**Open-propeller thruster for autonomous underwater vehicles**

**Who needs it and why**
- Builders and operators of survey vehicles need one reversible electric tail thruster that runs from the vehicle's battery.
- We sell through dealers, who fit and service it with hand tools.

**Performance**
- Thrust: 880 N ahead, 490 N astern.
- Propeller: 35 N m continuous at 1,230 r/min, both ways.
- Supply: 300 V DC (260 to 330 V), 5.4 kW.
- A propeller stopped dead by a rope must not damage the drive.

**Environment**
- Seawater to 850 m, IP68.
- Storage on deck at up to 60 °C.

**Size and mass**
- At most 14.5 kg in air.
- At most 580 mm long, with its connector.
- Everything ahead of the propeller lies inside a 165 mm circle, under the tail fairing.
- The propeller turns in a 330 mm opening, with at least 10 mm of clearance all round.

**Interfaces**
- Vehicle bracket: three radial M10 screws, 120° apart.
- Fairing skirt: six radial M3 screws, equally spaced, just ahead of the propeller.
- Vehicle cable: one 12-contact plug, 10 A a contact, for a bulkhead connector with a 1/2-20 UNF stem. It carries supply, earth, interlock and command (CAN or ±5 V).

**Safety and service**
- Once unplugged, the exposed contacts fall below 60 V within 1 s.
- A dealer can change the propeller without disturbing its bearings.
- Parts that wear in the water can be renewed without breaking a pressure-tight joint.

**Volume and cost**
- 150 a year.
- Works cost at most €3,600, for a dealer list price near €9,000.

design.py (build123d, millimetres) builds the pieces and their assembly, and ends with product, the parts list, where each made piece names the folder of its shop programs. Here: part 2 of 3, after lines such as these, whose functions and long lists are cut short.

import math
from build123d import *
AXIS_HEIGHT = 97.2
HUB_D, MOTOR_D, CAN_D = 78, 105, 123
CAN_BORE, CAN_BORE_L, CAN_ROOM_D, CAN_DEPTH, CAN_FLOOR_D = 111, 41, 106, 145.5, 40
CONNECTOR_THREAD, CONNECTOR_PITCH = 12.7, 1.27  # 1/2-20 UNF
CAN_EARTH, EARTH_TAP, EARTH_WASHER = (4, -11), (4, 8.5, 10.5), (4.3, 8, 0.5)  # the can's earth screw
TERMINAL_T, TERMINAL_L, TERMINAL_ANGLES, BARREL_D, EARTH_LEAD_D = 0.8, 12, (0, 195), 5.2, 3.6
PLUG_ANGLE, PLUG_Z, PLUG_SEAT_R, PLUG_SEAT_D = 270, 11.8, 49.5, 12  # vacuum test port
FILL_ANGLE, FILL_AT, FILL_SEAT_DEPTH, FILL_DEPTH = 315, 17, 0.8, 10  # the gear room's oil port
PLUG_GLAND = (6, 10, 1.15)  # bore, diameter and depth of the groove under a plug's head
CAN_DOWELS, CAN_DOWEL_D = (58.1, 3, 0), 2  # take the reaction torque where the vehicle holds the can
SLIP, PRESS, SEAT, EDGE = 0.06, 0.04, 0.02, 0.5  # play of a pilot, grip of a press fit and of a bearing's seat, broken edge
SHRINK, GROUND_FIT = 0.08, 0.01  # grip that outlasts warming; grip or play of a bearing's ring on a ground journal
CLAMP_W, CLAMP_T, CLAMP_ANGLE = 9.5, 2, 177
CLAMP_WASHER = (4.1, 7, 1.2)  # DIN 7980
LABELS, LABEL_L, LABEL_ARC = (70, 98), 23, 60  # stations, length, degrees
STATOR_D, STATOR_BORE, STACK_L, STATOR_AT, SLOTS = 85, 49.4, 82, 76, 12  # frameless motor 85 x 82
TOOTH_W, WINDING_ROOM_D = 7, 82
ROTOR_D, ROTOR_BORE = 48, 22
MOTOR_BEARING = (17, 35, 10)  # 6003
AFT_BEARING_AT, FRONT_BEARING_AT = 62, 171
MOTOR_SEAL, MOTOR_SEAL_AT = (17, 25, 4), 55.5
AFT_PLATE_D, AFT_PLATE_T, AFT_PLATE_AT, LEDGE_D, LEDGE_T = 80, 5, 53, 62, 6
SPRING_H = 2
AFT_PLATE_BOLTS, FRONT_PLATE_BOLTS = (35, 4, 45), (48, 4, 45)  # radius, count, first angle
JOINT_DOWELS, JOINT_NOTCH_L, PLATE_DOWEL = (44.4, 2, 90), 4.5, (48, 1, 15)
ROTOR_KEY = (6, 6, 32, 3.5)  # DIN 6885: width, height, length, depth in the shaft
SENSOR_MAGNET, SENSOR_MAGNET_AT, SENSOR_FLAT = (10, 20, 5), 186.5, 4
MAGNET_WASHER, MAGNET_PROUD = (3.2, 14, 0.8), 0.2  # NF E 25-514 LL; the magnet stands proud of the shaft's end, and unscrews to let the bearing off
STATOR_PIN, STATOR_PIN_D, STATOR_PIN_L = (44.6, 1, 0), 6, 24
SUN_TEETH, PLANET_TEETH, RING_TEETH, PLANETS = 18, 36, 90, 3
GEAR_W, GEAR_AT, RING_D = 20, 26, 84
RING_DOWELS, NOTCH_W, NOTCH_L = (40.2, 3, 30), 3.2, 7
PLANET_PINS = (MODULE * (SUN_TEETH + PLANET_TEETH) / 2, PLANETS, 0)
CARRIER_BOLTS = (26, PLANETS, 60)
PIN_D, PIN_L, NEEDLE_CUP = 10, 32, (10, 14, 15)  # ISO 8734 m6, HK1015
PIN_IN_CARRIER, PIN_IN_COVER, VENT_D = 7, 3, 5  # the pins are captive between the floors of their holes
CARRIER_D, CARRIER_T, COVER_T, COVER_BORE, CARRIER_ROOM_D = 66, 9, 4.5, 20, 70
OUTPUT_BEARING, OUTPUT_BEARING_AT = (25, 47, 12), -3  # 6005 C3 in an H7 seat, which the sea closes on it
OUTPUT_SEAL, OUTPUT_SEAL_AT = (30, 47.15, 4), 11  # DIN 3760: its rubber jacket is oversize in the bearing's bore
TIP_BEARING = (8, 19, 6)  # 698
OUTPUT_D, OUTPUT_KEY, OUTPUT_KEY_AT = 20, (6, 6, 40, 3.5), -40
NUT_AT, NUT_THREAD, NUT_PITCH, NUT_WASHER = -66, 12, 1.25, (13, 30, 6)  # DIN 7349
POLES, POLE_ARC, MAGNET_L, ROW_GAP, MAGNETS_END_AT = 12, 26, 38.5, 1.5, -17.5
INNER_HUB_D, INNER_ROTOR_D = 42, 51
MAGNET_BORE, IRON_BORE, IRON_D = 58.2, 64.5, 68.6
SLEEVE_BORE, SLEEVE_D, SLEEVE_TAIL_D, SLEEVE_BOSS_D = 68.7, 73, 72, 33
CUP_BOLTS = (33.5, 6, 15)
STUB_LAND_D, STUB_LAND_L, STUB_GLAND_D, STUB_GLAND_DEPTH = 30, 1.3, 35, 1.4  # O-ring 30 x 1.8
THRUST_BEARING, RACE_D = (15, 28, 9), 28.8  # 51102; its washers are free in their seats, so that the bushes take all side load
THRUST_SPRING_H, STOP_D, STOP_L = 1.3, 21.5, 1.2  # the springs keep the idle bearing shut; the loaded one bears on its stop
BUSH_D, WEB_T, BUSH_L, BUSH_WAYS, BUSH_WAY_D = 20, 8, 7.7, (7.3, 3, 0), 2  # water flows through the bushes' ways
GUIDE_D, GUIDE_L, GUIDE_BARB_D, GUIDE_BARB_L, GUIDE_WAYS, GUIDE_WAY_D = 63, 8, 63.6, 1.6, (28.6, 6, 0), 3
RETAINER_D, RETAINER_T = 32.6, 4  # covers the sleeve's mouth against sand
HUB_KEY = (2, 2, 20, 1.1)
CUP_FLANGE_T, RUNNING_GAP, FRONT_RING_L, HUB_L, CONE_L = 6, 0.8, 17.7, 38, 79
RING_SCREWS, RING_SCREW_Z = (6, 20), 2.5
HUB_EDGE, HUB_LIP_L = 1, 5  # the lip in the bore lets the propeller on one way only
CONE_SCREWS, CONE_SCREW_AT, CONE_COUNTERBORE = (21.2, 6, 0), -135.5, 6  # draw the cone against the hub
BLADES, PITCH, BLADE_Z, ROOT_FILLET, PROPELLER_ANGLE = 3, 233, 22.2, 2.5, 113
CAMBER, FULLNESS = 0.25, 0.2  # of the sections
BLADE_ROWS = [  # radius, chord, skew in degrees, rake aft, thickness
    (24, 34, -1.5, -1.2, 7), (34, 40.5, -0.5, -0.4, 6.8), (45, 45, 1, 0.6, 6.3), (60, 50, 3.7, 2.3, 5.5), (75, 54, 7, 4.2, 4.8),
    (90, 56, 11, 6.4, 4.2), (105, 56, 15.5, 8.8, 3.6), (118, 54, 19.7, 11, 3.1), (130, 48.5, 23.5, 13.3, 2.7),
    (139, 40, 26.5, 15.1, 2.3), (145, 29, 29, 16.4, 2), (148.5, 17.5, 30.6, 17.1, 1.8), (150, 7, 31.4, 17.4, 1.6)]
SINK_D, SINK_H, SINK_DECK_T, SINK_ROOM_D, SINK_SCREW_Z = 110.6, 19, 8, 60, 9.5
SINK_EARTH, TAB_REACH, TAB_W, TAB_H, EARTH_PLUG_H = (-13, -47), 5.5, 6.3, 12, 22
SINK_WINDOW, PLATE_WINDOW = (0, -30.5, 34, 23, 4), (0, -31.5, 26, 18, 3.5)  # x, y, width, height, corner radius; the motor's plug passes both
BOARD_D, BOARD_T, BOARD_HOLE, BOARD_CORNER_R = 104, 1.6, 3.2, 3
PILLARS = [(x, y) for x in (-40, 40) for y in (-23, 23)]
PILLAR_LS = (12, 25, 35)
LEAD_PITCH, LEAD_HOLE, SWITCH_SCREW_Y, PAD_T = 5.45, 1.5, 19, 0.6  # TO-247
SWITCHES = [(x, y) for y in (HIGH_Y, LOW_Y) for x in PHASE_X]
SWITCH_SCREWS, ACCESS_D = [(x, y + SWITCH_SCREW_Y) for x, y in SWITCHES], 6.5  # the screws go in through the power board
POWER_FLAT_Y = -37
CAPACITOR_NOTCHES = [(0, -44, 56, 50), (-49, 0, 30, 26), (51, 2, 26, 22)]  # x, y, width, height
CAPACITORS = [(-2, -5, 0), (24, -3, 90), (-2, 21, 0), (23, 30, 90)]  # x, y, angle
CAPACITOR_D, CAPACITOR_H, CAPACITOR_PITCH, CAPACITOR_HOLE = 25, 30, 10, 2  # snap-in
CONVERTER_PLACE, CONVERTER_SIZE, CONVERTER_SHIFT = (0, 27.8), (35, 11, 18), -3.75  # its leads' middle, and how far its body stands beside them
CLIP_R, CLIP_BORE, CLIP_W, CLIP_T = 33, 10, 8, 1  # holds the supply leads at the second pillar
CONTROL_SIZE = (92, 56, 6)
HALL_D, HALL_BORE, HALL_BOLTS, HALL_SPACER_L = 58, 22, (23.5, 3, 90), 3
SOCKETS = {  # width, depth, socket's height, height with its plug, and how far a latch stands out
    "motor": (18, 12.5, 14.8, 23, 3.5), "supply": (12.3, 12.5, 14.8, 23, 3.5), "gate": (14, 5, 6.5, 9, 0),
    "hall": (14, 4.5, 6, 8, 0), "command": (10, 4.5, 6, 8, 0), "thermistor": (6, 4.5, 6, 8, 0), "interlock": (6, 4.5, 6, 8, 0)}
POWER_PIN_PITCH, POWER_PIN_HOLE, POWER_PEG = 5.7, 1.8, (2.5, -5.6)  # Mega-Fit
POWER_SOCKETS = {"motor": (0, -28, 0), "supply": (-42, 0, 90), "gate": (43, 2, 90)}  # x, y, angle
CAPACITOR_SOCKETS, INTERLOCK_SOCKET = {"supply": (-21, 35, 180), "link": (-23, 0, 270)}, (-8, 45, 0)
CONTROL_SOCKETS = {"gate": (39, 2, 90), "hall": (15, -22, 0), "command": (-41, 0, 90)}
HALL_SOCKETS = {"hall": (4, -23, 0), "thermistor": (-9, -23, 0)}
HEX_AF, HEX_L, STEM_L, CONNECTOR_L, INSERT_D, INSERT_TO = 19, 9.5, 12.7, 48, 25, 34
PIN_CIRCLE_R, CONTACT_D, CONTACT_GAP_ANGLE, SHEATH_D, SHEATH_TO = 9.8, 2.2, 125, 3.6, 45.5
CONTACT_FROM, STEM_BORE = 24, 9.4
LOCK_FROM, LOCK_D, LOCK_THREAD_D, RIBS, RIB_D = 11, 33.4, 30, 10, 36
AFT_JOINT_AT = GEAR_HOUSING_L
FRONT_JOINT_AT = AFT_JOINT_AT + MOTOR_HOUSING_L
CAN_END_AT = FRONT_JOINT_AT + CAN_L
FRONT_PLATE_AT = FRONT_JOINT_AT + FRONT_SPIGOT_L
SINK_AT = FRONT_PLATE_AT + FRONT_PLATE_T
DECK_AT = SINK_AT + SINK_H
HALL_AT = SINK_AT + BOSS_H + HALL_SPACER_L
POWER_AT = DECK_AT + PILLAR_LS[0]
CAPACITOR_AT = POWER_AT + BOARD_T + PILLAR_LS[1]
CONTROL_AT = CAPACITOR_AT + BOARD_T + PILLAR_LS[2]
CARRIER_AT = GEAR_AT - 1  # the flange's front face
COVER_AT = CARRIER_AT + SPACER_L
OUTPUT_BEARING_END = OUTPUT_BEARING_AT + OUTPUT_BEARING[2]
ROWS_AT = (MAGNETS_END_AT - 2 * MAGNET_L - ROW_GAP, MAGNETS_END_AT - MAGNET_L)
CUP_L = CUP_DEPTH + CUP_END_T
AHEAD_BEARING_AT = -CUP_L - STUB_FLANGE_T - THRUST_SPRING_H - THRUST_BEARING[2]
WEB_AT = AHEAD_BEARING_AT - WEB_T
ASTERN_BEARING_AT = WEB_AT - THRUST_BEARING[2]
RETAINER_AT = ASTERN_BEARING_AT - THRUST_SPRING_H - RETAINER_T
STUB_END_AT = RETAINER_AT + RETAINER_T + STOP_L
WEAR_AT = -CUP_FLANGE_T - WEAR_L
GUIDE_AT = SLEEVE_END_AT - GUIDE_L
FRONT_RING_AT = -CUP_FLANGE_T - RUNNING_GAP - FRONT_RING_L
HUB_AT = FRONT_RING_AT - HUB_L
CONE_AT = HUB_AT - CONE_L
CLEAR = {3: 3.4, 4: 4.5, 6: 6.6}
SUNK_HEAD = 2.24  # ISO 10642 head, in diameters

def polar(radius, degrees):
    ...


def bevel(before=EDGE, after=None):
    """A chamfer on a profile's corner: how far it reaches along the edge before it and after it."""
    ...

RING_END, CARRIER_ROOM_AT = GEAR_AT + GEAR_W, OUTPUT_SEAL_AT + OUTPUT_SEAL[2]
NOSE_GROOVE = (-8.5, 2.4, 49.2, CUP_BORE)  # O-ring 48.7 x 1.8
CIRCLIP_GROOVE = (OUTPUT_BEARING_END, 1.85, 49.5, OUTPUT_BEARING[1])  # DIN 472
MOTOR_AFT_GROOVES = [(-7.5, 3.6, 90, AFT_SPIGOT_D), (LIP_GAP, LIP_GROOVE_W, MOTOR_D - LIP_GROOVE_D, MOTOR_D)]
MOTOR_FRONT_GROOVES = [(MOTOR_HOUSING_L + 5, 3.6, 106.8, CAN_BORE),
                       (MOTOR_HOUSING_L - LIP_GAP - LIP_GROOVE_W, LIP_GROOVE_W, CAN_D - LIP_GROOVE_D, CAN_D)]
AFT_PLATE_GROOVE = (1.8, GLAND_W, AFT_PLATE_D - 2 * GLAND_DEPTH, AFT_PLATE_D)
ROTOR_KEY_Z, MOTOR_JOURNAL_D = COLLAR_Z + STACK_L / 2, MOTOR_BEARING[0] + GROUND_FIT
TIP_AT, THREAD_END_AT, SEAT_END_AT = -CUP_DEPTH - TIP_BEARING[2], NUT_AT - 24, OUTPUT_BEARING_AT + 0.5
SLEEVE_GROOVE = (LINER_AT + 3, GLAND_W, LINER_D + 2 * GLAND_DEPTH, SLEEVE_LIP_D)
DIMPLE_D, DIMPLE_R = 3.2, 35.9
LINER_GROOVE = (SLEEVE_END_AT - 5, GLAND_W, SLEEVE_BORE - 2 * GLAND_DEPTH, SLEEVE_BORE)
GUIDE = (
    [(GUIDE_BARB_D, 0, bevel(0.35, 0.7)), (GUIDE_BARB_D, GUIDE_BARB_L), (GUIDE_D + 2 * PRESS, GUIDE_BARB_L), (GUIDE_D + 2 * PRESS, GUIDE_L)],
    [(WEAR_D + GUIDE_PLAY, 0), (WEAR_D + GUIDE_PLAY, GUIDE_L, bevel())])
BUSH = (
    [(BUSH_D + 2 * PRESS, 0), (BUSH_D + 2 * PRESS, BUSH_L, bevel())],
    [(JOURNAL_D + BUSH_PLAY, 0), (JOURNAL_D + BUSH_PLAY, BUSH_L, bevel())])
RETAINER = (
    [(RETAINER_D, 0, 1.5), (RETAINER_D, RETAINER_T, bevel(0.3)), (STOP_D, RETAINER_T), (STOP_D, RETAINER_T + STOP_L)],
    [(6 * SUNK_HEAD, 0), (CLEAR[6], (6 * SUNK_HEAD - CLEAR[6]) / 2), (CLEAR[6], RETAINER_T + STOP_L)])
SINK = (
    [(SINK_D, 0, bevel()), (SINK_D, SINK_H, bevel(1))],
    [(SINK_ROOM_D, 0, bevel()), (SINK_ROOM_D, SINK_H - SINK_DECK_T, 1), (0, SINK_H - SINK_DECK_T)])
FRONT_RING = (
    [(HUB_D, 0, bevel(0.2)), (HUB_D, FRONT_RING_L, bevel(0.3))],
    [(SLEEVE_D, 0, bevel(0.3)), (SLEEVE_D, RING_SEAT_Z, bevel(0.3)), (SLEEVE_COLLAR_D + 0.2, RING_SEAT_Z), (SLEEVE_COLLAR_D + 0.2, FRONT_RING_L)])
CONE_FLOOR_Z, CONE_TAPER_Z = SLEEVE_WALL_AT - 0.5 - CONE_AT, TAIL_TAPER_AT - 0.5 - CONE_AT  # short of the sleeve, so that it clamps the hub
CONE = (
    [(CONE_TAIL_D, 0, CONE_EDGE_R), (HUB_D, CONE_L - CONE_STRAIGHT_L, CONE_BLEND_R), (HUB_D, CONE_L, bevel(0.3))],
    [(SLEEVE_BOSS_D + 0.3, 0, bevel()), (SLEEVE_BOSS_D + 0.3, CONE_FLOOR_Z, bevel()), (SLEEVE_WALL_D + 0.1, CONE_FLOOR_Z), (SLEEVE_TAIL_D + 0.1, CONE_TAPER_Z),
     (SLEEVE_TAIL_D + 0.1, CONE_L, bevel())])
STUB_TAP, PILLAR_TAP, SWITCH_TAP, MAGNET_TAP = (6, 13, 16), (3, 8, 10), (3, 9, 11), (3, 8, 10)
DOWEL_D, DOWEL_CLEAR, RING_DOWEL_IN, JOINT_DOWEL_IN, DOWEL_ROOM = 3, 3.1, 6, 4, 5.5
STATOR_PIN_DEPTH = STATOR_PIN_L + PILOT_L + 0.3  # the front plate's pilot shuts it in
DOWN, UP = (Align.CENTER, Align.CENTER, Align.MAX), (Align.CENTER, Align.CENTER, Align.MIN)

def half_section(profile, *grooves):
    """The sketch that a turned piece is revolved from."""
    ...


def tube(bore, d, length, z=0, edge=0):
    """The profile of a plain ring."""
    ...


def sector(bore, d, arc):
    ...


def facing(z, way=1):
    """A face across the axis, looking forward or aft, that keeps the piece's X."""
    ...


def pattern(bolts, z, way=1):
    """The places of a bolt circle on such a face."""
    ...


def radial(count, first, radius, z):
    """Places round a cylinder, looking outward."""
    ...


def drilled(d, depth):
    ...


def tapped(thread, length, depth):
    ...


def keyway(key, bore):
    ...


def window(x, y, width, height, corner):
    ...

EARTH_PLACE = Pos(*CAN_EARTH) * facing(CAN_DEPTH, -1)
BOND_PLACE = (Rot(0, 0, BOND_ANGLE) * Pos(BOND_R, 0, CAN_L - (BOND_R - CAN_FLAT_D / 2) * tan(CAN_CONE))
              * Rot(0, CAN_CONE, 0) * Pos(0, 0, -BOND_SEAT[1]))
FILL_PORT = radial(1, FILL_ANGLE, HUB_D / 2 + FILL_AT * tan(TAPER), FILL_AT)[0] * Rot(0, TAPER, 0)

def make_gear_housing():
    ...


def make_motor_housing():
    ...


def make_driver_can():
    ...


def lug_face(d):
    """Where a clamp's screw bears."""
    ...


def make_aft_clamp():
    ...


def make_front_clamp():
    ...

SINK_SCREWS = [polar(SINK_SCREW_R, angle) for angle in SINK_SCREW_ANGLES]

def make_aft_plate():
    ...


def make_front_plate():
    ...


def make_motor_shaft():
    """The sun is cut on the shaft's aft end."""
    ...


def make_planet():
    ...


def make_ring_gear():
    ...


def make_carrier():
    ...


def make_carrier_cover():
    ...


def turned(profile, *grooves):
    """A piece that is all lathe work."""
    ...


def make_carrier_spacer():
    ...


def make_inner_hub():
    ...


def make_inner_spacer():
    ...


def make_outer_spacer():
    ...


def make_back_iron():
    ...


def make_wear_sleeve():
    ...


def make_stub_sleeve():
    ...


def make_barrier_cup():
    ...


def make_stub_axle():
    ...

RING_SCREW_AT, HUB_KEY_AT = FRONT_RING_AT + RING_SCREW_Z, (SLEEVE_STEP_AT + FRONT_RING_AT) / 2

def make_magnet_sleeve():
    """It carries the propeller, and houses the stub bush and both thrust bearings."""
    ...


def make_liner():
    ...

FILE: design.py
def water_bush(profile, ways, way_d, length):
    with BuildPart() as bush:
        revolve(half_section(profile), Axis.Z)
        with Locations(*pattern(ways, length)):
            drilled(way_d, length)
    return bush.part


def make_guide_bush():
    return water_bush(GUIDE, GUIDE_WAYS, GUIDE_WAY_D, GUIDE_L)


def make_stub_bush():
    return water_bush(BUSH, BUSH_WAYS, BUSH_WAY_D, BUSH_L)


def make_retainer():
    return turned(RETAINER)


# ---------------------------------------------------------------- propeller
def make_front_ring():
    with BuildPart() as ring:
        revolve(half_section(FRONT_RING), Axis.Z)
        with Locations(*radial(*RING_SCREWS, HUB_D / 2, RING_SCREW_Z)):
            drilled(3, (HUB_D - SLEEVE_D) / 2 + 0.5)
    return ring.part


def make_tail_cone():
    with BuildPart() as cone:
        revolve(half_section(CONE), Axis.Z)
        with Locations(*pattern(CONE_SCREWS, 0, -1)):
            drilled(CLEAR[3], CONE_FLOOR_Z)
            drilled(CONE_COUNTERBORE, CONE_SCREW_AT - CONE_AT)
    return cone.part


def blade_point(row, along, lift=0.0, flat=False):
    """A point of a blade section: along runs from -1 at the trailing edge to 1 at the leading edge, lift is forward."""
    radius, chord, skew, rake, thickness = row
    slope = math.atan2(PITCH, 2 * math.pi * radius)
    way = along * chord / 2 * math.cos(slope)
    camber = CAMBER * thickness * max(1 - along ** 2, 0)
    z = BLADE_Z - rake + along * chord / 2 * math.sin(slope) + (camber + lift) / math.cos(slope)
    return Vector(radius, way, z).rotate(Axis.Z, -skew) if flat else Vector(*polar(radius, math.degrees(way / radius) - skew), z)


def blade_section(row, flat, count=16):
    """A round-edged section on its cylinder; the first and the last are flat and close the blade."""
    circle = [polar(1, 360 * k / count) for k in range(count)]
    points = [blade_point(row, along, -row[4] / 2 * side * (1 + FULLNESS * along ** 2), flat) for side, along in circle]
    return Wire([Edge.make_spline(points, periodic=True, parameters=list(range(count + 1)))])


def bladed_hub():
    """The three blades, filleted to a hub that is still solid and longer than the finished one."""
    blade = Solid.make_loft([blade_section(row, row in (BLADE_ROWS[0], BLADE_ROWS[-1])) for row in BLADE_ROWS])
    with BuildPart() as hub:
        with Locations(Pos(0, 0, HUB_L / 2) * Rot(0, 0, 180 / BLADES)):
            Cylinder(HUB_D / 2, HUB_L + 18)
        with PolarLocations(0, BLADES):
            add(blade)
        roots = [e for e in hub.edges().filter_by(GeomType.BSPLINE) if all(abs(math.hypot((e @ t).X, (e @ t).Y) - HUB_D / 2) < 0.01 for t in (0, 0.5))]
        fillet(roots, ROOT_FILLET)
    return hub.part


HUB_BORE = ([(SLEEVE_TAIL_D + 2 * EDGE, 0), (SLEEVE_TAIL_D, EDGE), (SLEEVE_TAIL_D, HUB_LIP_L), (SLEEVE_D, HUB_LIP_L), (SLEEVE_D, HUB_L - EDGE), (SLEEVE_D + 2 * EDGE, HUB_L)], [])


def make_propeller():
    with BuildPart() as propeller:
        add(bladed_hub())
        split(bisect_by=Plane.XY, keep=Keep.TOP)
        split(bisect_by=Plane.XY.offset(HUB_L), keep=Keep.BOTTOM)
        chamfer(propeller.edges().filter_by(GeomType.CIRCLE).group_by(Axis.Z)[0], HUB_EDGE)
        revolve(half_section(HUB_BORE), Axis.Z, mode=Mode.SUBTRACT)
        extrude(keyway(HUB_KEY, SLEEVE_D), HUB_L, mode=Mode.SUBTRACT)
    return propeller.part


# ---------------------------------------------------------------- driver
def make_heat_sink():
    with BuildPart() as sink:
        revolve(half_section(SINK), Axis.Z)
        extrude(window(*SINK_WINDOW), SINK_H, mode=Mode.SUBTRACT)  # way for the motor and Hall leads
        with Locations(*[(x, y, SINK_H) for x, y in SINK_SCREWS]):
            drilled(CLEAR[4], SINK_H)
            drilled(8, SINK_H - SINK_SCREW_Z)
        with Locations((*SINK_EARTH, SINK_H)):
            tapped(*EARTH_TAP)
        with Locations(*[(x, y, SINK_H) for x, y in SWITCH_SCREWS]):
            tapped(*SWITCH_TAP)
        with Locations(*[(x, y, SINK_H) for x, y in PILLARS]):
            tapped(*PILLAR_TAP)
        with Locations(*pattern(PLATE_DOWEL, 0, -1)):
            drilled(DOWEL_CLEAR, DOWEL_ROOM)
    return sink.part


def power_socket_holes(columns, x, y, angle):
    """The places of a Mega-Fit header's pins and of its peg."""
    peg = Pos((columns - 1) * POWER_PIN_PITCH / 2 + POWER_PEG[0], POWER_PEG[1])
    return [Pos(x, y) * Rot(0, 0, angle) * hole for hole in (*GridLocations(POWER_PIN_PITCH, POWER_PIN_PITCH, columns, 2).local_locations, peg)]


def make_power_board():
    with BuildPart() as board:
        with BuildSketch():
            Circle(BOARD_D / 2)
            with Locations((0, POWER_FLAT_Y)):
                Rectangle(BOARD_D, BOARD_D, align=(Align.CENTER, Align.MAX), mode=Mode.SUBTRACT)
            with Locations(*PILLARS):
                Circle(BOARD_HOLE / 2, mode=Mode.SUBTRACT)
            with Locations(*SWITCHES), GridLocations(LEAD_PITCH, 0, 3, 1):
                Circle(LEAD_HOLE / 2, mode=Mode.SUBTRACT)
            with Locations(*SWITCH_SCREWS):
                Circle(ACCESS_D / 2, mode=Mode.SUBTRACT)
            with Locations(*power_socket_holes(3, *POWER_SOCKETS["motor"]), *power_socket_holes(2, *POWER_SOCKETS["supply"])):
                Circle(POWER_PIN_HOLE / 2, mode=Mode.SUBTRACT)
        extrude(amount=BOARD_T)
    return board.part


def make_capacitor_board():
    with BuildPart() as board:
        with BuildSketch():
            Circle(BOARD_D / 2)
            for x, y, width, height in CAPACITOR_NOTCHES:  # ways for the leads of the board below
                with Locations((x, y)):
                    RectangleRounded(width, height, BOARD_CORNER_R, mode=Mode.SUBTRACT)
            with Locations(*[Pos(x, y) * Rot(0, 0, angle) for x, y, angle in CAPACITORS]), GridLocations(CAPACITOR_PITCH, 0, 2, 1):
                Circle(CAPACITOR_HOLE / 2, mode=Mode.SUBTRACT)
            with Locations(*[hole for place in CAPACITOR_SOCKETS.values() for hole in power_socket_holes(2, *place)]):
                Circle(POWER_PIN_HOLE / 2, mode=Mode.SUBTRACT)
            with Locations(*PILLARS):
                Circle(BOARD_HOLE / 2, mode=Mode.SUBTRACT)
        extrude(amount=BOARD_T)
    return board.part


def make_control_board():
    with BuildPart() as board:
        with BuildSketch():
            RectangleRounded(*CONTROL_SIZE)
            with Locations(*PILLARS):
                Circle(BOARD_HOLE / 2, mode=Mode.SUBTRACT)
        extrude(amount=BOARD_T)
    return board.part


def make_hall_board():
    with BuildPart() as board:
        with BuildSketch():
            Circle(HALL_D / 2)
            Circle(HALL_BORE / 2, mode=Mode.SUBTRACT)
            with PolarLocations(*HALL_BOLTS):
                Circle(BOARD_HOLE / 2, mode=Mode.SUBTRACT)
        extrude(amount=BOARD_T)
    return board.part


# ---------------------------------------------------------------- bought parts
def hex_socket(across_flats, z, depth):
    with BuildPart() as key:
        with BuildSketch(Plane.XY.offset(z)):
            RegularPolygon(across_flats / 2, 6, major_radius=False)
        extrude(amount=-depth)
    return key.part


def make_screw(kind, d, length):
    """ISO 4762 cap, ISO 10642 countersunk, ISO 7380 button or ISO 4026 set screw."""
    head = {"cap": [(d, 0), (1.5 * d + 1, 0), (1.5 * d + 1, d, bevel(0.1 * d))],
            "sunk": [(d, d * (1 - SUNK_HEAD) / 2), (d * SUNK_HEAD, 0)],
            "button": [(d, 0), (1.9 * d, 0), (1.9 * d, 0.2 * d, 0.2 * d), (d, 0.55 * d)],
            "set": [(d, 0)]}[kind]
    key = {"cap": {3: 2.5, 4: 3}, "sunk": {3: 2, 4: 2.5, 6: 4}, "button": {3: 2}, "set": {3: 1.5}}[kind][d]
    with BuildPart() as screw:
        revolve(half_section(([(d, -length, bevel(0.12 * d)), *head], [])), Axis.Z)
        add(hex_socket(key, head[-1][1], 0.45 * d), mode=Mode.SUBTRACT)
    return screw.part


def make_sealing_screw():
    """M5 x 8, with a groove under its head whose inner wall keeps the O-ring off the thread."""
    bore, d, depth = PLUG_GLAND
    with BuildPart() as screw:
        revolve(half_section(([(5, -8, bevel(0.6)), (5, 0), (bore, 0), (bore, depth), (d, depth), (d, 0), (11.5, 0), (11.5, 2, 0.8), (6, 3.4)], [])), Axis.Z)
        add(hex_socket(3, 3.4, 2.2), mode=Mode.SUBTRACT)
    return screw.part


def make_spring_washer():
    with BuildPart() as washer:
        revolve(half_section(tube(*CLAMP_WASHER, edge=0.1)), Axis.Z)
        Box(CLAMP_WASHER[1], 0.5, CLAMP_WASHER[2], align=(Align.MAX, Align.CENTER, Align.MIN), mode=Mode.SUBTRACT)
    return washer.part


def make_shaft_seal(bore, d, width):
    """Its open side, which faces the oil, is at the top."""
    return turned(([(d, 0, bevel(0.3)), (d, width, bevel(0.3)), (d - 2, width), (d - 2, 1.2), (bore + 3, 1.2), (bore + 3, width - 0.6)],
                   [(bore + 1.5, 0), (bore - 0.15, width - 1.8), (bore - 0.15, width - 1.4), (bore + 1, width - 0.6)]))


def make_sensor_magnet():
    bore, d, length = SENSOR_MAGNET
    with BuildPart() as magnet:
        with BuildSketch():
            Circle(d / 2)
            Circle(bore / 2, mode=Mode.SUBTRACT)
            with Locations((SENSOR_FLAT + SLIP / 2, 0)):
                Rectangle(2, bore - 2, align=(Align.MIN, Align.CENTER))
        extrude(amount=length)
    return magnet.part


def make_dowel(d, length):
    return turned(([(d, 0, bevel(0.1 * d)), (d, length, bevel(0.1 * d))], []))


def make_ring(bore, d, length):
    """Washers, spacers and needle cups."""
    return turned(tube(bore, d, length, edge=0.2))


def make_o_ring(bore, cord):
    with BuildPart() as ring:
        Torus((bore + cord) / 2, cord / 2)
    return ring.part


def make_inner_ring(bore, d, width):
    land = bore + 0.32 * (d - bore)
    return turned(([(land, 0), (land, 0.3 * width), (land - 1.6, width / 2), (land, 0.7 * width), (land, width)], [(bore, 0, bevel(0.3)), (bore, width, bevel(0.3))]))


def make_outer_ring(bore, d, width):
    """With its balls and shields."""
    land, lip = d - 0.32 * (d - bore), bore + 0.32 * (d - bore) + 0.1
    return turned(([(d, 0, bevel(0.3)), (d, width, bevel(0.3))],
                   [(land, 0), (land, 0.3), (lip, 0.3), (lip, 0.3 * width), (lip - 1.6, width / 2), (lip, 0.7 * width), (lip, width - 0.3), (land, width - 0.3), (land, width)]))


RACE_T, BALL_D = 2.7, 4.8


def make_thrust_shaft_washer():
    """With its balls and their cage."""
    bore, d, height = THRUST_BEARING
    with BuildPart() as washer:
        revolve(half_section(tube(bore, d, RACE_T, edge=0.3)), Axis.Z)
        revolve(half_section(tube(bore + 0.8, d - 0.8, 1, height / 2 - 0.5)), Axis.Z)
        with Locations((0, 0, height / 2)), PolarLocations((bore + d) / 4, 10):
            Sphere(BALL_D / 2)
    return washer.part


def make_thrust_housing_washer():
    bore, d, height = THRUST_BEARING
    with BuildPart() as washer:
        revolve(half_section(tube(bore + 1, d, RACE_T, height - RACE_T, 0.3)), Axis.Z)
        with Locations((0, 0, height / 2)):
            Torus((bore + d) / 4, BALL_D / 2 + 0.02, mode=Mode.SUBTRACT)
    return washer.part


def make_circlip():
    with BuildPart() as clip:
        with BuildSketch():
            Circle(CIRCLIP_GROOVE[2] / 2)
            with Locations((1, 0)):
                Circle(21.4, mode=Mode.SUBTRACT)
            for side in (-1, 1):
                with Locations(polar(21, side * 22)):
                    Circle(3)
                    Circle(1.25, mode=Mode.SUBTRACT)
            Polygon((0, 0), polar(30, -14), polar(30, 14), align=None, mode=Mode.SUBTRACT)
        extrude(amount=1.75)
    return clip.part


def make_wave_spring(bore, d, strip, height):
    """Three waves, drawn a tenth into each of the faces that it presses apart."""
    steps = 36
    with BuildPart() as spring:
        for half in (0, steps // 2):
            sections = []
            for k in range(half, half + steps // 2 + 1):
                z = height / 2 + (height / 2 + 0.1 - strip / 2) * math.cos(2 * math.pi * 3 * k / steps)
                sections.append(Wire.make_rect((d - bore) / 2, strip, Plane.XZ).moved(Rot(0, 0, 360 * k / steps) * Pos((bore + d) / 4, 0, z)))
            add(Solid.make_loft(sections))
    return spring.part


def make_key(width, height, length, _depth):
    with BuildPart() as key:
        with BuildSketch(Plane.YZ):
            SlotOverall(length, width, rotation=90)
        extrude(amount=height)
    return key.part


def make_lock_nut():
    with BuildPart() as nut:
        revolve(half_section(([(20.8, 0, bevel(1.4, 1.1)), (20.8, 10.8, bevel(1.1, 1.4)), (16.9, 10.8), (16.9, 14.4, bevel(1.2))], tube(NUT_THREAD, 0, 14.4)[1])), Axis.Z)
        add(hex_socket(18, 14.4, 14.4), mode=Mode.INTERSECT)
    return nut.part


def make_stator():
    with BuildPart() as stack:
        with BuildSketch():
            Circle(STATOR_D / 2)
            Circle(STATOR_D / 2 - 5, mode=Mode.SUBTRACT)
            with PolarLocations(STATOR_BORE / 2 + 7, SLOTS):
                Rectangle(13, TOOTH_W)
            with PolarLocations(0, SLOTS):
                add(sector(STATOR_BORE, STATOR_BORE + 3.4, 25))
        extrude(amount=STACK_L)
        chamfer(stack.edges().filter_by(GeomType.CIRCLE).group_by(SortBy.RADIUS)[-1], EDGE)
        with Locations(*pattern(STATOR_PIN, STACK_L)):
            drilled(STATOR_PIN_D + 0.2, STACK_L)
    return stack.part


def make_coil():
    with BuildPart() as coil:
        with BuildSketch(Plane.YZ.offset(STATOR_BORE / 2 + 2.6)):
            with Locations((0, STACK_L / 2)):
                RectangleRounded(TOOTH_W + 7.2, STACK_L + 12, 6)
                Rectangle(TOOTH_W, STACK_L, mode=Mode.SUBTRACT)
        extrude(amount=9.3)
    return coil.part


def make_rotor():
    """Steel yoke, eight magnets and their sleeve."""
    with BuildPart() as rotor:
        revolve(half_section(tube(ROTOR_BORE, ROTOR_D, STACK_L, edge=EDGE)), Axis.Z)
        extrude(keyway(ROTOR_KEY, ROTOR_BORE), STACK_L, mode=Mode.SUBTRACT)
    return rotor.part


def make_magnet(bore, d):
    with BuildPart() as magnet:
        extrude(sector(bore, d, POLE_ARC), MAGNET_L)
        chamfer(magnet.edges().filter_by(GeomType.CIRCLE), 0.3)
    return magnet.part


def make_pillar(length):
    with BuildPart() as pillar:
        add(hex_socket(5.5, length, length))
        Cylinder(1.5, 6, align=DOWN)
        with Locations((0, 0, length)):
            drilled(3, 8)
    return pillar.part


SWITCH_T = 5


def make_switch():
    """TO-247 on its back, with its leads bent up at y = 0."""
    with BuildPart() as switch:
        with Locations((0, SWITCH_SCREW_Y + 6.2, 0)):
            Box(16, 21, SWITCH_T, align=(Align.CENTER, Align.MAX, Align.MIN))
        with Locations((0, SWITCH_SCREW_Y, SWITCH_T)):
            drilled(3.6, SWITCH_T)
        with Locations((0, -0.3, 2.4)), GridLocations(LEAD_PITCH, 0, 3, 1):
            Box(1.3, 5, 0.6, align=(Align.CENTER, Align.MIN, Align.MIN))
            Box(1.3, 0.6, PILLAR_LS[0] + BOARD_T - 2, align=(Align.CENTER, Align.MIN, Align.MIN))
    return switch.part


def make_switch_pad():
    with BuildPart() as pad:
        with BuildSketch():
            with Locations((0, SWITCH_SCREW_Y + 8)):
                Rectangle(20, 25, align=(Align.CENTER, Align.MAX))
            with Locations((0, SWITCH_SCREW_Y)):
                Circle(1.6, mode=Mode.SUBTRACT)
        extrude(amount=PAD_T)
    return pad.part


def make_capacitor():
    with BuildPart() as capacitor:
        revolve(half_section(([(CAPACITOR_D, 0, 1), (CAPACITOR_D, CAPACITOR_H, 1)], []), (2.5, 1.5, CAPACITOR_D - 1.4, CAPACITOR_D)), Axis.Z)
        with GridLocations(CAPACITOR_PITCH, 0, 2, 1):
            Cylinder(CAPACITOR_HOLE / 2 - 0.1, 4, align=DOWN)
    return capacitor.part


def make_converter():
    with BuildPart() as converter:
        with Locations((0, CONVERTER_SHIFT, 0)):
            Box(*CONVERTER_SIZE, align=UP)
        fillet(converter.edges().filter_by(Axis.Z), 1)
    return converter.part


def plug_catch(depth, height):
    """The plug's barb, which springs into a recess in the socket's wall."""
    with BuildPart() as catch:
        with BuildSketch(Plane.YZ), Locations((depth / 2 - 0.7, height - 2)):
            Polygon((0, -1.5), (0.5, 0), (0, 0), align=None)
        extrude(amount=1.5, both=True)
    return catch.part


def make_socket(width, depth, height, _mated, _latch):
    with BuildPart() as socket:
        Box(width, depth, height, align=UP)
        with Locations((0, 0, 1.5)):
            Box(width - 1.4, depth - 1.4, height, align=UP, mode=Mode.SUBTRACT)
        with Locations((0, -depth / 2, 0)):
            Box(2, 1.5, height, align=(Align.CENTER, Align.MIN, Align.MIN))  # polarising rib
        add(plug_catch(depth, height), mode=Mode.SUBTRACT)
    return socket.part

def make_plug(width, depth, height, mated, latch):
    with BuildPart() as plug:
        with Locations((0, 0, 1.5)):
            Box(width - 1.4, depth - 1.4, height - 1.5, align=UP)
        with Locations((0, -depth / 2, 0)):
            Box(2, 1.5, height, align=(Align.CENTER, Align.MIN, Align.MIN), mode=Mode.SUBTRACT)
        with Locations((0, 0, height)):
            Box(width, depth, mated - height, align=UP)
        add(plug_catch(depth, height))
        if latch:
            with Locations((0, -depth / 2, mated)):
                Box(4, latch, 14, align=(Align.CENTER, Align.MAX, Align.MAX))
    return plug.part


CONTACTS = [*(polar(PIN_CIRCLE_R, CONTACT_GAP_ANGLE + 30 * k) for k in range(1, 12)), polar(4, CONTACT_GAP_ANGLE)]
ANCHOR = ([(9, HEX_L), (9, HEX_L + 5), (14, HEX_L + 5), (14, HEX_L + 9)], [])  # the rubber is moulded round it


def make_connector_body():
    with BuildPart() as body:
        add(hex_socket(HEX_AF, HEX_L, HEX_L))
        revolve(half_section(([(HEX_AF + 3, 0, bevel(1.4, 0.8)), (HEX_AF + 3, HEX_L, bevel(0.8, 1.4))], [])), Axis.Z, mode=Mode.INTERSECT)
        revolve(half_section(ANCHOR), Axis.Z)
        revolve(half_section(([(CONNECTOR_THREAD, -STEM_L, bevel(0.9)), (CONNECTOR_THREAD, 0)], tube(STEM_BORE, 0, STEM_L, -STEM_L)[1])), Axis.Z)
        revolve(half_section(tube(13.4, 18, 1.4)), Axis.Z, mode=Mode.SUBTRACT)  # O-ring groove
    return body.part


def make_connector_insert():
    """The rubber, which sheathes each contact nearly to its tip."""
    with BuildPart() as insert:
        revolve(half_section(([(18, HEX_L), (18, LOCK_FROM + 3), (INSERT_D, LOCK_FROM + 3), (INSERT_D, INSERT_TO, bevel())], [])), Axis.Z)
        revolve(half_section(ANCHOR), Axis.Z, mode=Mode.SUBTRACT)
        with Locations(*[(x, y, SHEATH_TO) for x, y in CONTACTS]):
            Cylinder(SHEATH_D / 2, SHEATH_TO - INSERT_TO, align=DOWN)
            drilled(CONTACT_D, SHEATH_TO - CONTACT_FROM)
    return insert.part


def make_contact():
    return turned(([(CONTACT_D, 0), (CONTACT_D, CONNECTOR_L - CONTACT_FROM, 1)], []))


def make_locking_sleeve():
    with BuildPart() as sleeve:
        revolve(half_section(([(LOCK_D, LOCK_FROM, 1), (LOCK_D, INSERT_TO, bevel()), (LOCK_THREAD_D, INSERT_TO), (LOCK_THREAD_D, CONNECTOR_L, bevel(0.8))],
                              [(18.4, LOCK_FROM), (18.4, LOCK_FROM + 3), (INSERT_D + 0.2, LOCK_FROM + 3), (INSERT_D + 0.2, CONNECTOR_L, bevel())])), Axis.Z)
        with Locations(*[(0, 0, INSERT_TO + 2.8 * k) for k in range(1, 5)]):  # the turns of its thread
            Torus(LOCK_THREAD_D / 2 - 0.1, 0.75, mode=Mode.SUBTRACT)
        with Locations((0, 0, LOCK_FROM + 1.5)), PolarLocations(RIB_D / 2 - 1, RIBS):
            Box(2, 1.8, INSERT_TO - LOCK_FROM - 2, align=UP)
    return sleeve.part


def make_ring_terminal():
    with BuildPart() as terminal:
        with BuildSketch():
            Circle(4)
            Rectangle(3, TERMINAL_L, align=(Align.CENTER, Align.MAX))
            Circle(2.15, mode=Mode.SUBTRACT)
        extrude(amount=TERMINAL_T)
        with BuildSketch(Plane.XZ.offset(TERMINAL_L)):
            with Locations((0, BARREL_D / 2 + 0.1)):
                Circle(BARREL_D / 2)
                Circle(EARTH_LEAD_D / 2 + 0.1, mode=Mode.SUBTRACT)
        extrude(amount=-5)
    return terminal.part


def make_earth_tab():
    with BuildPart() as tab:
        with BuildSketch():
            Circle(4)
            Rectangle(TAB_W, TAB_REACH, align=(Align.CENTER, Align.MIN))
            Circle(2.15, mode=Mode.SUBTRACT)
        extrude(amount=TERMINAL_T)
        with Locations((0, TAB_REACH, 0)):
            Box(TAB_W, TERMINAL_T, TAB_H, align=UP)
        with Locations((0, TAB_REACH, TAB_H - 4)):  # the hole that the plug's latch drops into
            Cylinder(0.9, TERMINAL_T, rotation=(90, 0, 0), mode=Mode.SUBTRACT)
    return tab.part


def make_earth_plug():
    with BuildPart() as plug:
        with Locations((0, TAB_REACH, EARTH_PLUG_H)):
            Box(8, 4.2, EARTH_PLUG_H - 5, align=DOWN)
        add(make_earth_tab(), mode=Mode.SUBTRACT)
    return plug.part


CLIP_ANGLE, CLIP_REACH = math.degrees(math.atan2(*PILLARS[1][::-1])), math.hypot(*PILLARS[1]) - CLIP_R


def make_lead_clip():
    """A P-clip: its screw is on the Z axis, its loop toward -X."""
    with BuildPart() as clip:
        with BuildSketch(Plane.XZ):
            with Locations((4, 0)):
                Rectangle(CLIP_REACH + 4, 2 * CLIP_T, align=(Align.MAX, Align.MIN))
            with Locations((-CLIP_REACH, CLIP_BORE / 2 + CLIP_T)):
                Circle(CLIP_BORE / 2 + CLIP_T)
                Circle(CLIP_BORE / 2, mode=Mode.SUBTRACT)
        extrude(amount=CLIP_W / 2, both=True)
        with Locations((0, 0, 2 * CLIP_T)):
            drilled(BOARD_HOLE, 2 * CLIP_T)
    return clip.part


def make_label():
    with BuildPart() as label:
        extrude(sector(MOTOR_D, MOTOR_D + 0.3, LABEL_ARC), LABEL_L)
    return label.part


# ---------------------------------------------------------------- assembly
SHAFT_LINE = Location(Plane((0, 0, AXIS_HEIGHT), x_dir=(0, 1, 0), z_dir=(1, 0, 0)))


def at(station, angle=0, way=1):
    """A piece on the axis, turned about it, and facing forward or aft."""
    return SHAFT_LINE * Rot(0, 0, angle) * facing(station, way)


def round_axis(bolts, station, way=1):
    return [SHAFT_LINE * place for place in pattern(bolts, station, way)]


def on_board(station, x, y, angle):
    return at(station + BOARD_T) * Pos(x, y) * Rot(0, 0, angle)


def in_groove(station, groove):
    return at(station + groove[0] + groove[1] / 2)


def lead(d, colour, *way):
    """A cable through points given as (x, y, station, direction) in the pieces' own frame."""
    through = [["frame", [round(s, 2), round(x, 2), round(y + AXIS_HEIGHT, 2)], [round(v, 3) for v in (dz, dx, dy)]] for x, y, s, (dx, dy, dz) in way]
    return {"d": d, "finish": f"{colour} plastic", "through": through}


def copies(name, count, first=1):
    return [f"{name}-{k}" for k in range(first, first + count)]


def thread(male, d, pitch, start, end):
    return {"male": male, "d": d, "pitch": pitch, "from": [0, 0, start], "to": [0, 0, end]}


def put(names, way, travel):
    """A step of the assembly; way is 1 from the front, -1 from aft, or a direction."""
    return {"put": [names] if isinstance(names, str) else names, "from": [way, 0, 0] if isinstance(way, int) else list(way), "travel": travel}


def outward(angle):
    return [0, *polar(1, angle)]


if __name__ == "__main__":
    planet, needle_cup, planet_pin, planet_washer = make_planet(), make_ring(NEEDLE_CUP[0] + 0.03, *NEEDLE_CUP[1:]), make_dowel(PIN_D + GROUND_FIT, PIN_L), make_ring(10.1, 24, 1)
    spacer, carrier_screw, coil = make_carrier_spacer(), make_screw("sunk", 4, 35), make_coil()
    inner_magnet, outer_magnet = make_magnet(INNER_HUB_D, INNER_ROTOR_D), make_magnet(MAGNET_BORE, IRON_BORE - 0.1)
    motor_inner, motor_outer = make_inner_ring(*MOTOR_BEARING), make_outer_ring(*MOTOR_BEARING)
    shaft_washer, housing_washer = make_thrust_shaft_washer(), make_thrust_housing_washer()
    clamp_screw, cup_screw, ring_screw = make_screw("cap", 4, 25), make_screw("sunk", 4, 12), make_screw("set", 3, 3)
    cone_screw, clamp_washer, can_dowel, earth_washer = make_screw("cap", 3, 20), make_spring_washer(), make_dowel(CAN_DOWEL_D, 8), make_ring(*EARTH_WASHER)
    sealing_screw, plug_ring, thrust_spring = make_sealing_screw(), make_o_ring(PLUG_GLAND[0], 1.5), make_wave_spring(22, 27.6, 0.3, THRUST_SPRING_H)
    aft_plate_screw, front_plate_screw, sink_screw = make_screw("sunk", 3, 10), make_screw("sunk", 4, 16), make_screw("cap", 4, 16)
    switch_screw, hall_screw, board_screw = make_screw("cap", 3, 12), make_screw("button", 3, 10), make_screw("button", 3, 8)
    ring_dowel, joint_dowel, hall_spacer = make_dowel(DOWEL_D, 12), make_dowel(DOWEL_D, 8), make_ring(3.2, 6, HALL_SPACER_L)
    switch, switch_pad, capacitor, contact, label = make_switch(), make_switch_pad(), make_capacitor(), make_contact(), make_label()
    pillars, terminal, earth_screw = [make_pillar(length) for length in PILLAR_LS], make_ring_terminal(), make_screw("cap", 4, 8)
    socket, plug = ({kind: make(*size) for kind, size in SOCKETS.items()} for make in (make_socket, make_plug))

    motor_place = [on_board(POWER_AT, *POWER_SOCKETS["motor"])]
    supply_places = [on_board(POWER_AT, *POWER_SOCKETS["supply"]), on_board(CAPACITOR_AT, *CAPACITOR_SOCKETS["link"]), on_board(CAPACITOR_AT, *CAPACITOR_SOCKETS["supply"])]
    gate_places = [on_board(POWER_AT, *POWER_SOCKETS["gate"]), on_board(CONTROL_AT, *CONTROL_SOCKETS["gate"])]
    hall_places = [on_board(HALL_AT, *HALL_SOCKETS["hall"]), on_board(CONTROL_AT, *CONTROL_SOCKETS["hall"])]
    command_place, thermistor_place = [on_board(CONTROL_AT, *CONTROL_SOCKETS["command"])], [on_board(HALL_AT, *HALL_SOCKETS["thermistor"])]
    interlock_place = [on_board(CAPACITOR_AT, *INTERLOCK_SOCKET)]
    planet_places = round_axis(PLANET_PINS, GEAR_AT + 0.1)
    north, south = ([at(row, 360 * k / POLES) for row in ROWS_AT for k in range(first, POLES, 2)] for first in (0, 1))
    aft_clamp, front_clamp = at(AFT_JOINT_AT, CLAMP_ANGLE), at(FRONT_JOINT_AT, CLAMP_ANGLE)
    clamp_faces = [aft_clamp * lug_face(MOTOR_D), front_clamp * lug_face(CAN_D)]
    test_port, fill_port = at(AFT_JOINT_AT) * radial(1, PLUG_ANGLE, PLUG_SEAT_R, PLUG_Z)[0], at(0) * FILL_PORT * Pos(0, 0, -FILL_SEAT_DEPTH)
    earth_faces = [at(FRONT_JOINT_AT) * EARTH_PLACE, at(DECK_AT) * Pos(*SINK_EARTH)]
    bond_face = at(FRONT_JOINT_AT) * BOND_PLACE
    can_earth, sink_earth = (face * Pos(0, 0, EARTH_WASHER[2]) for face in earth_faces)
    astern_bearing, ahead_bearing = at(ASTERN_BEARING_AT), at(AHEAD_BEARING_AT + THRUST_BEARING[2], way=-1)

    assembly = Compound(children=[
        at(AFT_JOINT_AT) * make_motor_housing(),  # Motor housing-1
        at(0) * make_gear_housing(),  # Gear housing-1
        at(FRONT_JOINT_AT) * make_driver_can(),  # Driver can-1
        aft_clamp * make_aft_clamp(),  # Aft clamp-1
        front_clamp * make_front_clamp(),  # Front clamp-1
        *[place * clamp_washer for place in clamp_faces],  # Clamp washer
        *[place * Pos(0, 0, CLAMP_WASHER[2]) * clamp_screw for place in clamp_faces],  # Clamp screw
        in_groove(AFT_JOINT_AT, MOTOR_AFT_GROOVES[0]) * make_o_ring(90, 2.65),  # Aft O-ring-1
        in_groove(AFT_JOINT_AT, MOTOR_FRONT_GROOVES[0]) * make_o_ring(106, 2.65),  # Front O-ring-1
        *[place * joint_dowel for place in round_axis(JOINT_DOWELS, RING_END - JOINT_DOWEL_IN)],  # Joint dowel
        *[place * can_dowel for place in round_axis(CAN_DOWELS, FRONT_JOINT_AT - JOINT_DOWEL_IN)],  # Can dowel
        test_port * sealing_screw,  # Test plug-1
        fill_port * sealing_screw,  # Fill plug-1
        *[place * Pos(0, 0, PLUG_GLAND[2] / 2) * plug_ring for place in (test_port, fill_port)],  # Plug O-ring
        *[at(station, 90) * label for station in LABELS],  # Label

        at(STATOR_AT) * make_stator(),  # Stator-1
        *[at(STATOR_AT, 360 * k / SLOTS) * coil for k in range(SLOTS)],  # Stator coil
        round_axis(STATOR_PIN, FRONT_PLATE_AT - STATOR_PIN_DEPTH)[0] * make_dowel(STATOR_PIN_D, STATOR_PIN_L),  # Stator pin-1
        at(STATOR_AT) * make_rotor(),  # Rotor-1
        at(GEAR_AT) * make_motor_shaft(),  # Motor shaft-1
        at(GEAR_AT + ROTOR_KEY_Z) * Pos(ROTOR_BORE / 2 - ROTOR_KEY[3], 0) * make_key(*ROTOR_KEY),  # Rotor key-1
        *[at(station) * motor_inner for station in (AFT_BEARING_AT, FRONT_BEARING_AT)],  # Motor bearing inner
        *[at(station) * motor_outer for station in (AFT_BEARING_AT, FRONT_BEARING_AT)],  # Motor bearing outer
        at(AFT_BEARING_AT - SPRING_H) * make_wave_spring(29.6, 34.4, 0.4, SPRING_H),  # Wave spring-1
        at(AFT_PLATE_AT) * make_aft_plate(),  # Aft plate-1
        in_groove(AFT_PLATE_AT, AFT_PLATE_GROOVE) * make_o_ring(77, 1.5),  # Plate O-ring-1
        at(MOTOR_SEAL_AT + MOTOR_SEAL[2], way=-1) * make_shaft_seal(*MOTOR_SEAL),  # Motor seal-1
        *[place * aft_plate_screw for place in round_axis(AFT_PLATE_BOLTS, AFT_PLATE_AT, -1)],  # Aft plate screw
        at(FRONT_PLATE_AT) * make_front_plate(),  # Front plate-1
        *[place * front_plate_screw for place in round_axis(FRONT_PLATE_BOLTS, SINK_AT)],  # Front plate screw
        round_axis(PLATE_DOWEL, FRONT_PLATE_AT - 4.5)[0] * make_dowel(DOWEL_D, 16),  # Plate dowel-1
        at(SENSOR_MAGNET_AT) * make_sensor_magnet(),  # Sensor magnet-1
        at(SENSOR_MAGNET_AT + SENSOR_MAGNET[2]) * make_ring(*MAGNET_WASHER),  # Magnet washer-1
        at(SENSOR_MAGNET_AT + SENSOR_MAGNET[2] + MAGNET_WASHER[2]) * board_screw,  # Magnet screw-1

        at(GEAR_AT) * make_ring_gear(),  # Ring gear-1
        *[place * ring_dowel for place in round_axis(RING_DOWELS, GEAR_AT - RING_DOWEL_IN)],  # Ring dowel
        at(0) * make_carrier(),  # Carrier-1
        *[place * Rot(0, 0, 180 / PLANET_TEETH) * planet for place in planet_places],  # Planet
        *[place * Pos(0, 0, (GEAR_W - NEEDLE_CUP[2]) / 2) * needle_cup for place in planet_places],  # Needle cup
        *[place * planet_pin for place in round_axis(PLANET_PINS, CARRIER_AT - PIN_IN_CARRIER)],  # Planet pin
        *[place * planet_washer for station in (CARRIER_AT, COVER_AT - 1) for place in round_axis(PLANET_PINS, station)],  # Planet washer
        *[place * spacer for place in round_axis(CARRIER_BOLTS, CARRIER_AT)],  # Carrier spacer
        at(COVER_AT) * make_carrier_cover(),  # Carrier cover-1
        *[place * carrier_screw for place in round_axis(CARRIER_BOLTS, COVER_AT + COVER_T)],  # Carrier screw
        at(OUTPUT_BEARING_AT) * make_inner_ring(*OUTPUT_BEARING),  # Output bearing inner-1
        at(OUTPUT_BEARING_AT) * make_outer_ring(*OUTPUT_BEARING),  # Output bearing outer-1
        at(OUTPUT_BEARING_END) * make_circlip(),  # Circlip-1
        at(OUTPUT_SEAL_AT) * make_shaft_seal(*OUTPUT_SEAL),  # Output seal-1
        at(TIP_AT) * make_inner_ring(*TIP_BEARING),  # Tip bearing inner-1
        at(TIP_AT) * make_outer_ring(*TIP_BEARING),  # Tip bearing outer-1

        at(OUTPUT_KEY_AT) * Pos(OUTPUT_D / 2 - OUTPUT_KEY[3], 0) * make_key(*OUTPUT_KEY),  # Output key-1
        at(ROWS_AT[0]) * make_inner_hub(),  # Inner hub-1
        *[place * inner_magnet for place in north],  # Inner magnet
        *[place * inner_magnet for place in south],  # Inner south magnet
        at(ROWS_AT[0] + MAGNET_L) * make_inner_spacer(),  # Inner spacer-1
        at(NUT_AT, way=-1) * make_ring(*NUT_WASHER),  # Hub washer-1
        at(NUT_AT - NUT_WASHER[2], way=-1) * make_lock_nut(),  # Hub nut-1
        at(0) * make_barrier_cup(),  # Barrier cup-1
        in_groove(0, NOSE_GROOVE) * make_o_ring(48.7, 1.8),  # Cup O-ring-1
        at(WEAR_AT) * make_wear_sleeve(),  # Wear sleeve-1
        *[place * cup_screw for place in round_axis(CUP_BOLTS, -CUP_FLANGE_T, -1)],  # Cup screw
        at(-CUP_L) * make_stub_axle(),  # Stub axle-1
        at(STUB_END_AT) * make_stub_sleeve(),  # Stub sleeve-1
        at(STUB_GLAND_DEPTH / 2 - CUP_L) * make_o_ring(STUB_LAND_D, 1.8),  # Stub O-ring-1

        at(HUB_AT, PROPELLER_ANGLE) * make_propeller(),  # Propeller-1
        at(FRONT_RING_AT, PROPELLER_ANGLE) * make_front_ring(),  # Front ring-1
        *[at(FRONT_RING_AT, PROPELLER_ANGLE) * place * ring_screw for place in radial(*RING_SCREWS, DIMPLE_R + 3, RING_SCREW_Z)],  # Ring screw
        at(CONE_AT, PROPELLER_ANGLE) * make_tail_cone(),  # Tail cone-1
        *[at(0, PROPELLER_ANGLE) * place * cone_screw for place in pattern(CONE_SCREWS, CONE_SCREW_AT, -1)],  # Cone screw
        at(0, PROPELLER_ANGLE) * make_magnet_sleeve(),  # Magnet sleeve-1
        at(HUB_KEY_AT, PROPELLER_ANGLE) * Pos(SLEEVE_D / 2 - HUB_KEY[3], 0) * make_key(*HUB_KEY),  # Hub key-1
        at(ROWS_AT[0]) * make_back_iron(),  # Back iron-1
        *[place * outer_magnet for place in north],  # Outer magnet
        *[place * outer_magnet for place in south],  # Outer south magnet
        at(ROWS_AT[0] + MAGNET_L) * make_outer_spacer(),  # Outer spacer-1
        at(0) * make_liner(),  # Liner-1
        in_groove(0, LINER_GROOVE) * make_o_ring(66, 1.5),  # Liner O-ring-1
        in_groove(0, SLEEVE_GROOVE) * make_o_ring(57.5, 1.5),  # Sleeve O-ring-1
        at(GUIDE_AT) * make_guide_bush(),  # Guide bush-1
        at(WEB_AT + (WEB_T - BUSH_L) / 2) * make_stub_bush(),  # Stub bush-1
        *[at(station) * thrust_spring for station in (AHEAD_BEARING_AT + THRUST_BEARING[2], RETAINER_AT + RETAINER_T)],  # Thrust spring
        *[place * shaft_washer for place in (ahead_bearing, astern_bearing)],  # Thrust shaft washer
        *[place * housing_washer for place in (ahead_bearing, astern_bearing)],  # Thrust housing washer
        at(RETAINER_AT) * make_retainer(),  # Retainer-1
        at(RETAINER_AT, way=-1) * make_screw("sunk", 6, 16),  # Retainer screw-1

        *[place * hall_spacer for place in round_axis(HALL_BOLTS, HALL_AT - HALL_SPACER_L)],  # Hall spacer
        at(HALL_AT) * make_hall_board(),  # Hall board-1
        *[place * hall_screw for place in round_axis(HALL_BOLTS, HALL_AT + BOARD_T)],  # Hall screw
        at(SINK_AT) * make_heat_sink(),  # Heat sink-1
        *[at(SINK_AT + SINK_SCREW_Z) * Pos(x, y) * sink_screw for x, y in SINK_SCREWS],  # Sink screw
        *[at(DECK_AT) * Pos(x, y) * switch_pad for x, y in SWITCHES],  # Switch pad
        *[at(DECK_AT + PAD_T) * Pos(x, y) * switch for x, y in SWITCHES],  # Power transistor
        *[at(DECK_AT + PAD_T + SWITCH_T) * Pos(x, y) * switch_screw for x, y in SWITCH_SCREWS],  # Transistor screw
        *[at(DECK_AT) * Pos(x, y) * pillars[0] for x, y in PILLARS],  # Short pillar
        at(POWER_AT) * make_power_board(),  # Power board-1
        on_board(POWER_AT, *CONVERTER_PLACE, 0) * make_converter(),  # Converter-1
        *[at(POWER_AT + BOARD_T) * Pos(x, y) * pillars[1] for x, y in PILLARS],  # Middle pillar
        at(CAPACITOR_AT) * make_capacitor_board(),  # Capacitor board-1
        *[on_board(CAPACITOR_AT, *place) * capacitor for place in CAPACITORS],  # Bus capacitor
        *[at(CAPACITOR_AT + BOARD_T) * Pos(x, y) * pillars[2] for x, y in PILLARS],  # Long pillar
        at(CONTROL_AT) * make_control_board(),  # Control board-1
        on_board(CONTROL_AT, *PILLARS[1], CLIP_ANGLE) * make_lead_clip(),  # Lead clip-1
        *[at(CONTROL_AT + BOARD_T + 2 * CLIP_T * (pillar == PILLARS[1])) * Pos(*pillar) * board_screw for pillar in PILLARS],  # Board screw
        *[place * socket["motor"] for place in motor_place],  # Motor socket
        *[place * plug["motor"] for place in motor_place],  # Motor plug
        *[place * socket["supply"] for place in supply_places],  # Supply socket
        *[place * plug["supply"] for place in supply_places],  # Supply plug
        *[place * socket["gate"] for place in gate_places],  # Gate socket
        *[place * plug["gate"] for place in gate_places],  # Gate plug
        *[place * socket["hall"] for place in hall_places],  # Hall socket
        *[place * plug["hall"] for place in hall_places],  # Hall plug
        *[place * socket["command"] for place in command_place],  # Command socket
        *[place * plug["command"] for place in command_place],  # Command plug
        *[place * socket["thermistor"] for place in thermistor_place],  # Thermistor socket
        *[place * plug["thermistor"] for place in thermistor_place],  # Thermistor plug
        *[place * socket["interlock"] for place in interlock_place],  # Interlock socket
        *[place * plug["interlock"] for place in interlock_place],  # Interlock plug

        *[place * earth_washer for place in (*earth_faces, bond_face)],  # Earth washer
        *[can_earth * Pos(0, 0, k * TERMINAL_T) * Rot(0, 0, 90 - angle) * terminal for k, angle in enumerate(TERMINAL_ANGLES)],  # Earth terminal
        sink_earth * make_earth_tab(),  # Earth tab-1
        sink_earth * make_earth_plug(),  # Earth plug-1
        *[place * earth_screw for place in (can_earth * Pos(0, 0, 2 * TERMINAL_T), sink_earth * Pos(0, 0, TERMINAL_T), bond_face * Pos(0, 0, EARTH_WASHER[2]))],  # Earth screw
        at(CAN_END_AT, 34) * make_connector_body(),  # Connector body-1
        at(CAN_END_AT + 0.7) * make_o_ring(14, 1.8),  # Connector O-ring-1
        at(CAN_END_AT) * make_connector_insert(),  # Connector insert-1
        *[at(CAN_END_AT + CONTACT_FROM) * Pos(x, y) * contact for x, y in CONTACTS],  # Connector contact
        at(CAN_END_AT, 31) * make_locking_sleeve(),  # Locking sleeve-1
    ])

    FORWARD, AFT, RIGHT, LEFT, HIGH, LOW = (0, 0, 1), (0, 0, -1), (1, 0, 0), (-1, 0, 0), (0, 1, 0), (0, -1, 0)
    winding_end, stem_end = STATOR_AT + STACK_L + 6, CAN_END_AT - STEM_L
    power_top, capacitor_top, control_top, hall_top = (station + BOARD_T for station in (POWER_AT, CAPACITOR_AT, CONTROL_AT, HALL_AT))
    big, small, turn_at, clip_at = SOCKETS["supply"][3], SOCKETS["hall"][3], stem_end - 14, control_top + CLIP_T + CLIP_BORE / 2
    barrel_at, earth_plug_top = FRONT_JOINT_AT + CAN_DEPTH - EARTH_WASHER[2] - BARREL_D / 2 - 0.1, DECK_AT + EARTH_WASHER[2] + EARTH_PLUG_H
    (supply_x, supply_y, _), command_x, tab_y = CAPACITOR_SOCKETS["supply"], CONTROL_SOCKETS["command"][0], SINK_EARTH[1] + TAB_REACH

    def phase_lead(k, colour):
        x = POWER_PIN_PITCH * k
        return lead(2.6, colour, (x, -33.5, winding_end, FORWARD), (x, -34, SINK_AT + 2, FORWARD), (x, -35.5, DECK_AT, FORWARD), (x, -45, power_top + 14, FORWARD),
                    (x, -45, power_top + big + 1, FORWARD), (x, -36.5, power_top + big + 9.5, HIGH), (x, -28, power_top + big + 1, AFT), (x, -28, power_top + big, AFT))

    def link_lead(side, colour):
        """The pair makes half a twist, from pin 1 to pin 1."""
        (start, _, _), (end, _, _), y = POWER_SOCKETS["supply"], CAPACITOR_SOCKETS["link"], side * POWER_PIN_PITCH / 2
        return lead(3, colour, (start, y, power_top + big, FORWARD), (start + 2 * side, 0, (power_top + capacitor_top) / 2 + big, (0, -0.3 * side, 1)),
                    (start, -y, capacitor_top + big, FORWARD), ((start + end) / 2, -y, capacitor_top + big + 9.5, RIGHT), (end, -y, capacitor_top + big, AFT))

    def clockwise(radius, angle, station, climb=0):
        return (*polar(radius, angle), station, (*polar(1, angle - 90), climb))

    def toward_clip(ahead, aside):
        return polar(math.hypot(ahead, aside), CLIP_ANGLE + math.degrees(math.atan2(aside, ahead)))

    def from_stem(ahead, aside, straight=1):
        return [(*toward_clip(ahead, aside), station, AFT) for station in (stem_end, stem_end - straight)]

    def service_turn(ahead, aside, radius, straight=2.8, reach=12.6):
        """Out of the stem and once round the can's end. The laced turn draws out like a spring when the can is lifted off, and lies back."""
        join = CLIP_ANGLE - math.degrees(math.atan2(CLIP_R ** 2 - reach ** 2, 2 * CLIP_R * reach))
        return [*from_stem(ahead, aside, straight), (*toward_clip(reach, radius - CLIP_R), turn_at, (*polar(1, CLIP_ANGLE), 0)),
                *[clockwise(radius, angle, turn_at) for angle in (join, 20, -60, -145)]]

    def in_terminal(k, way):
        """The end of an earth lead in the can; way is 1 for a lead that leaves it."""
        ends = [polar(TERMINAL_L + step, TERMINAL_ANGLES[k]) for step in (-way, way)]
        return [(CAN_EARTH[0] + x, CAN_EARTH[1] + y, barrel_at - k * TERMINAL_T, (*polar(way, TERMINAL_ANGLES[k]), 0)) for x, y in ends]

    def to_clip(radius, height=0):
        return [clockwise(radius, CLIP_ANGLE + side * 7, clip_at + height) for side in (1, -1)]

    def supply_lead(side, colour):
        x, radius = supply_x - side * POWER_PIN_PITCH / 2, CLIP_R + 2.75 * side
        return lead(3.6, colour, *service_turn(1.4, 2.42 * side, radius), *to_clip(radius), (x, supply_y, capacitor_top + big + 4, AFT), (x, supply_y, capacitor_top + big, AFT))
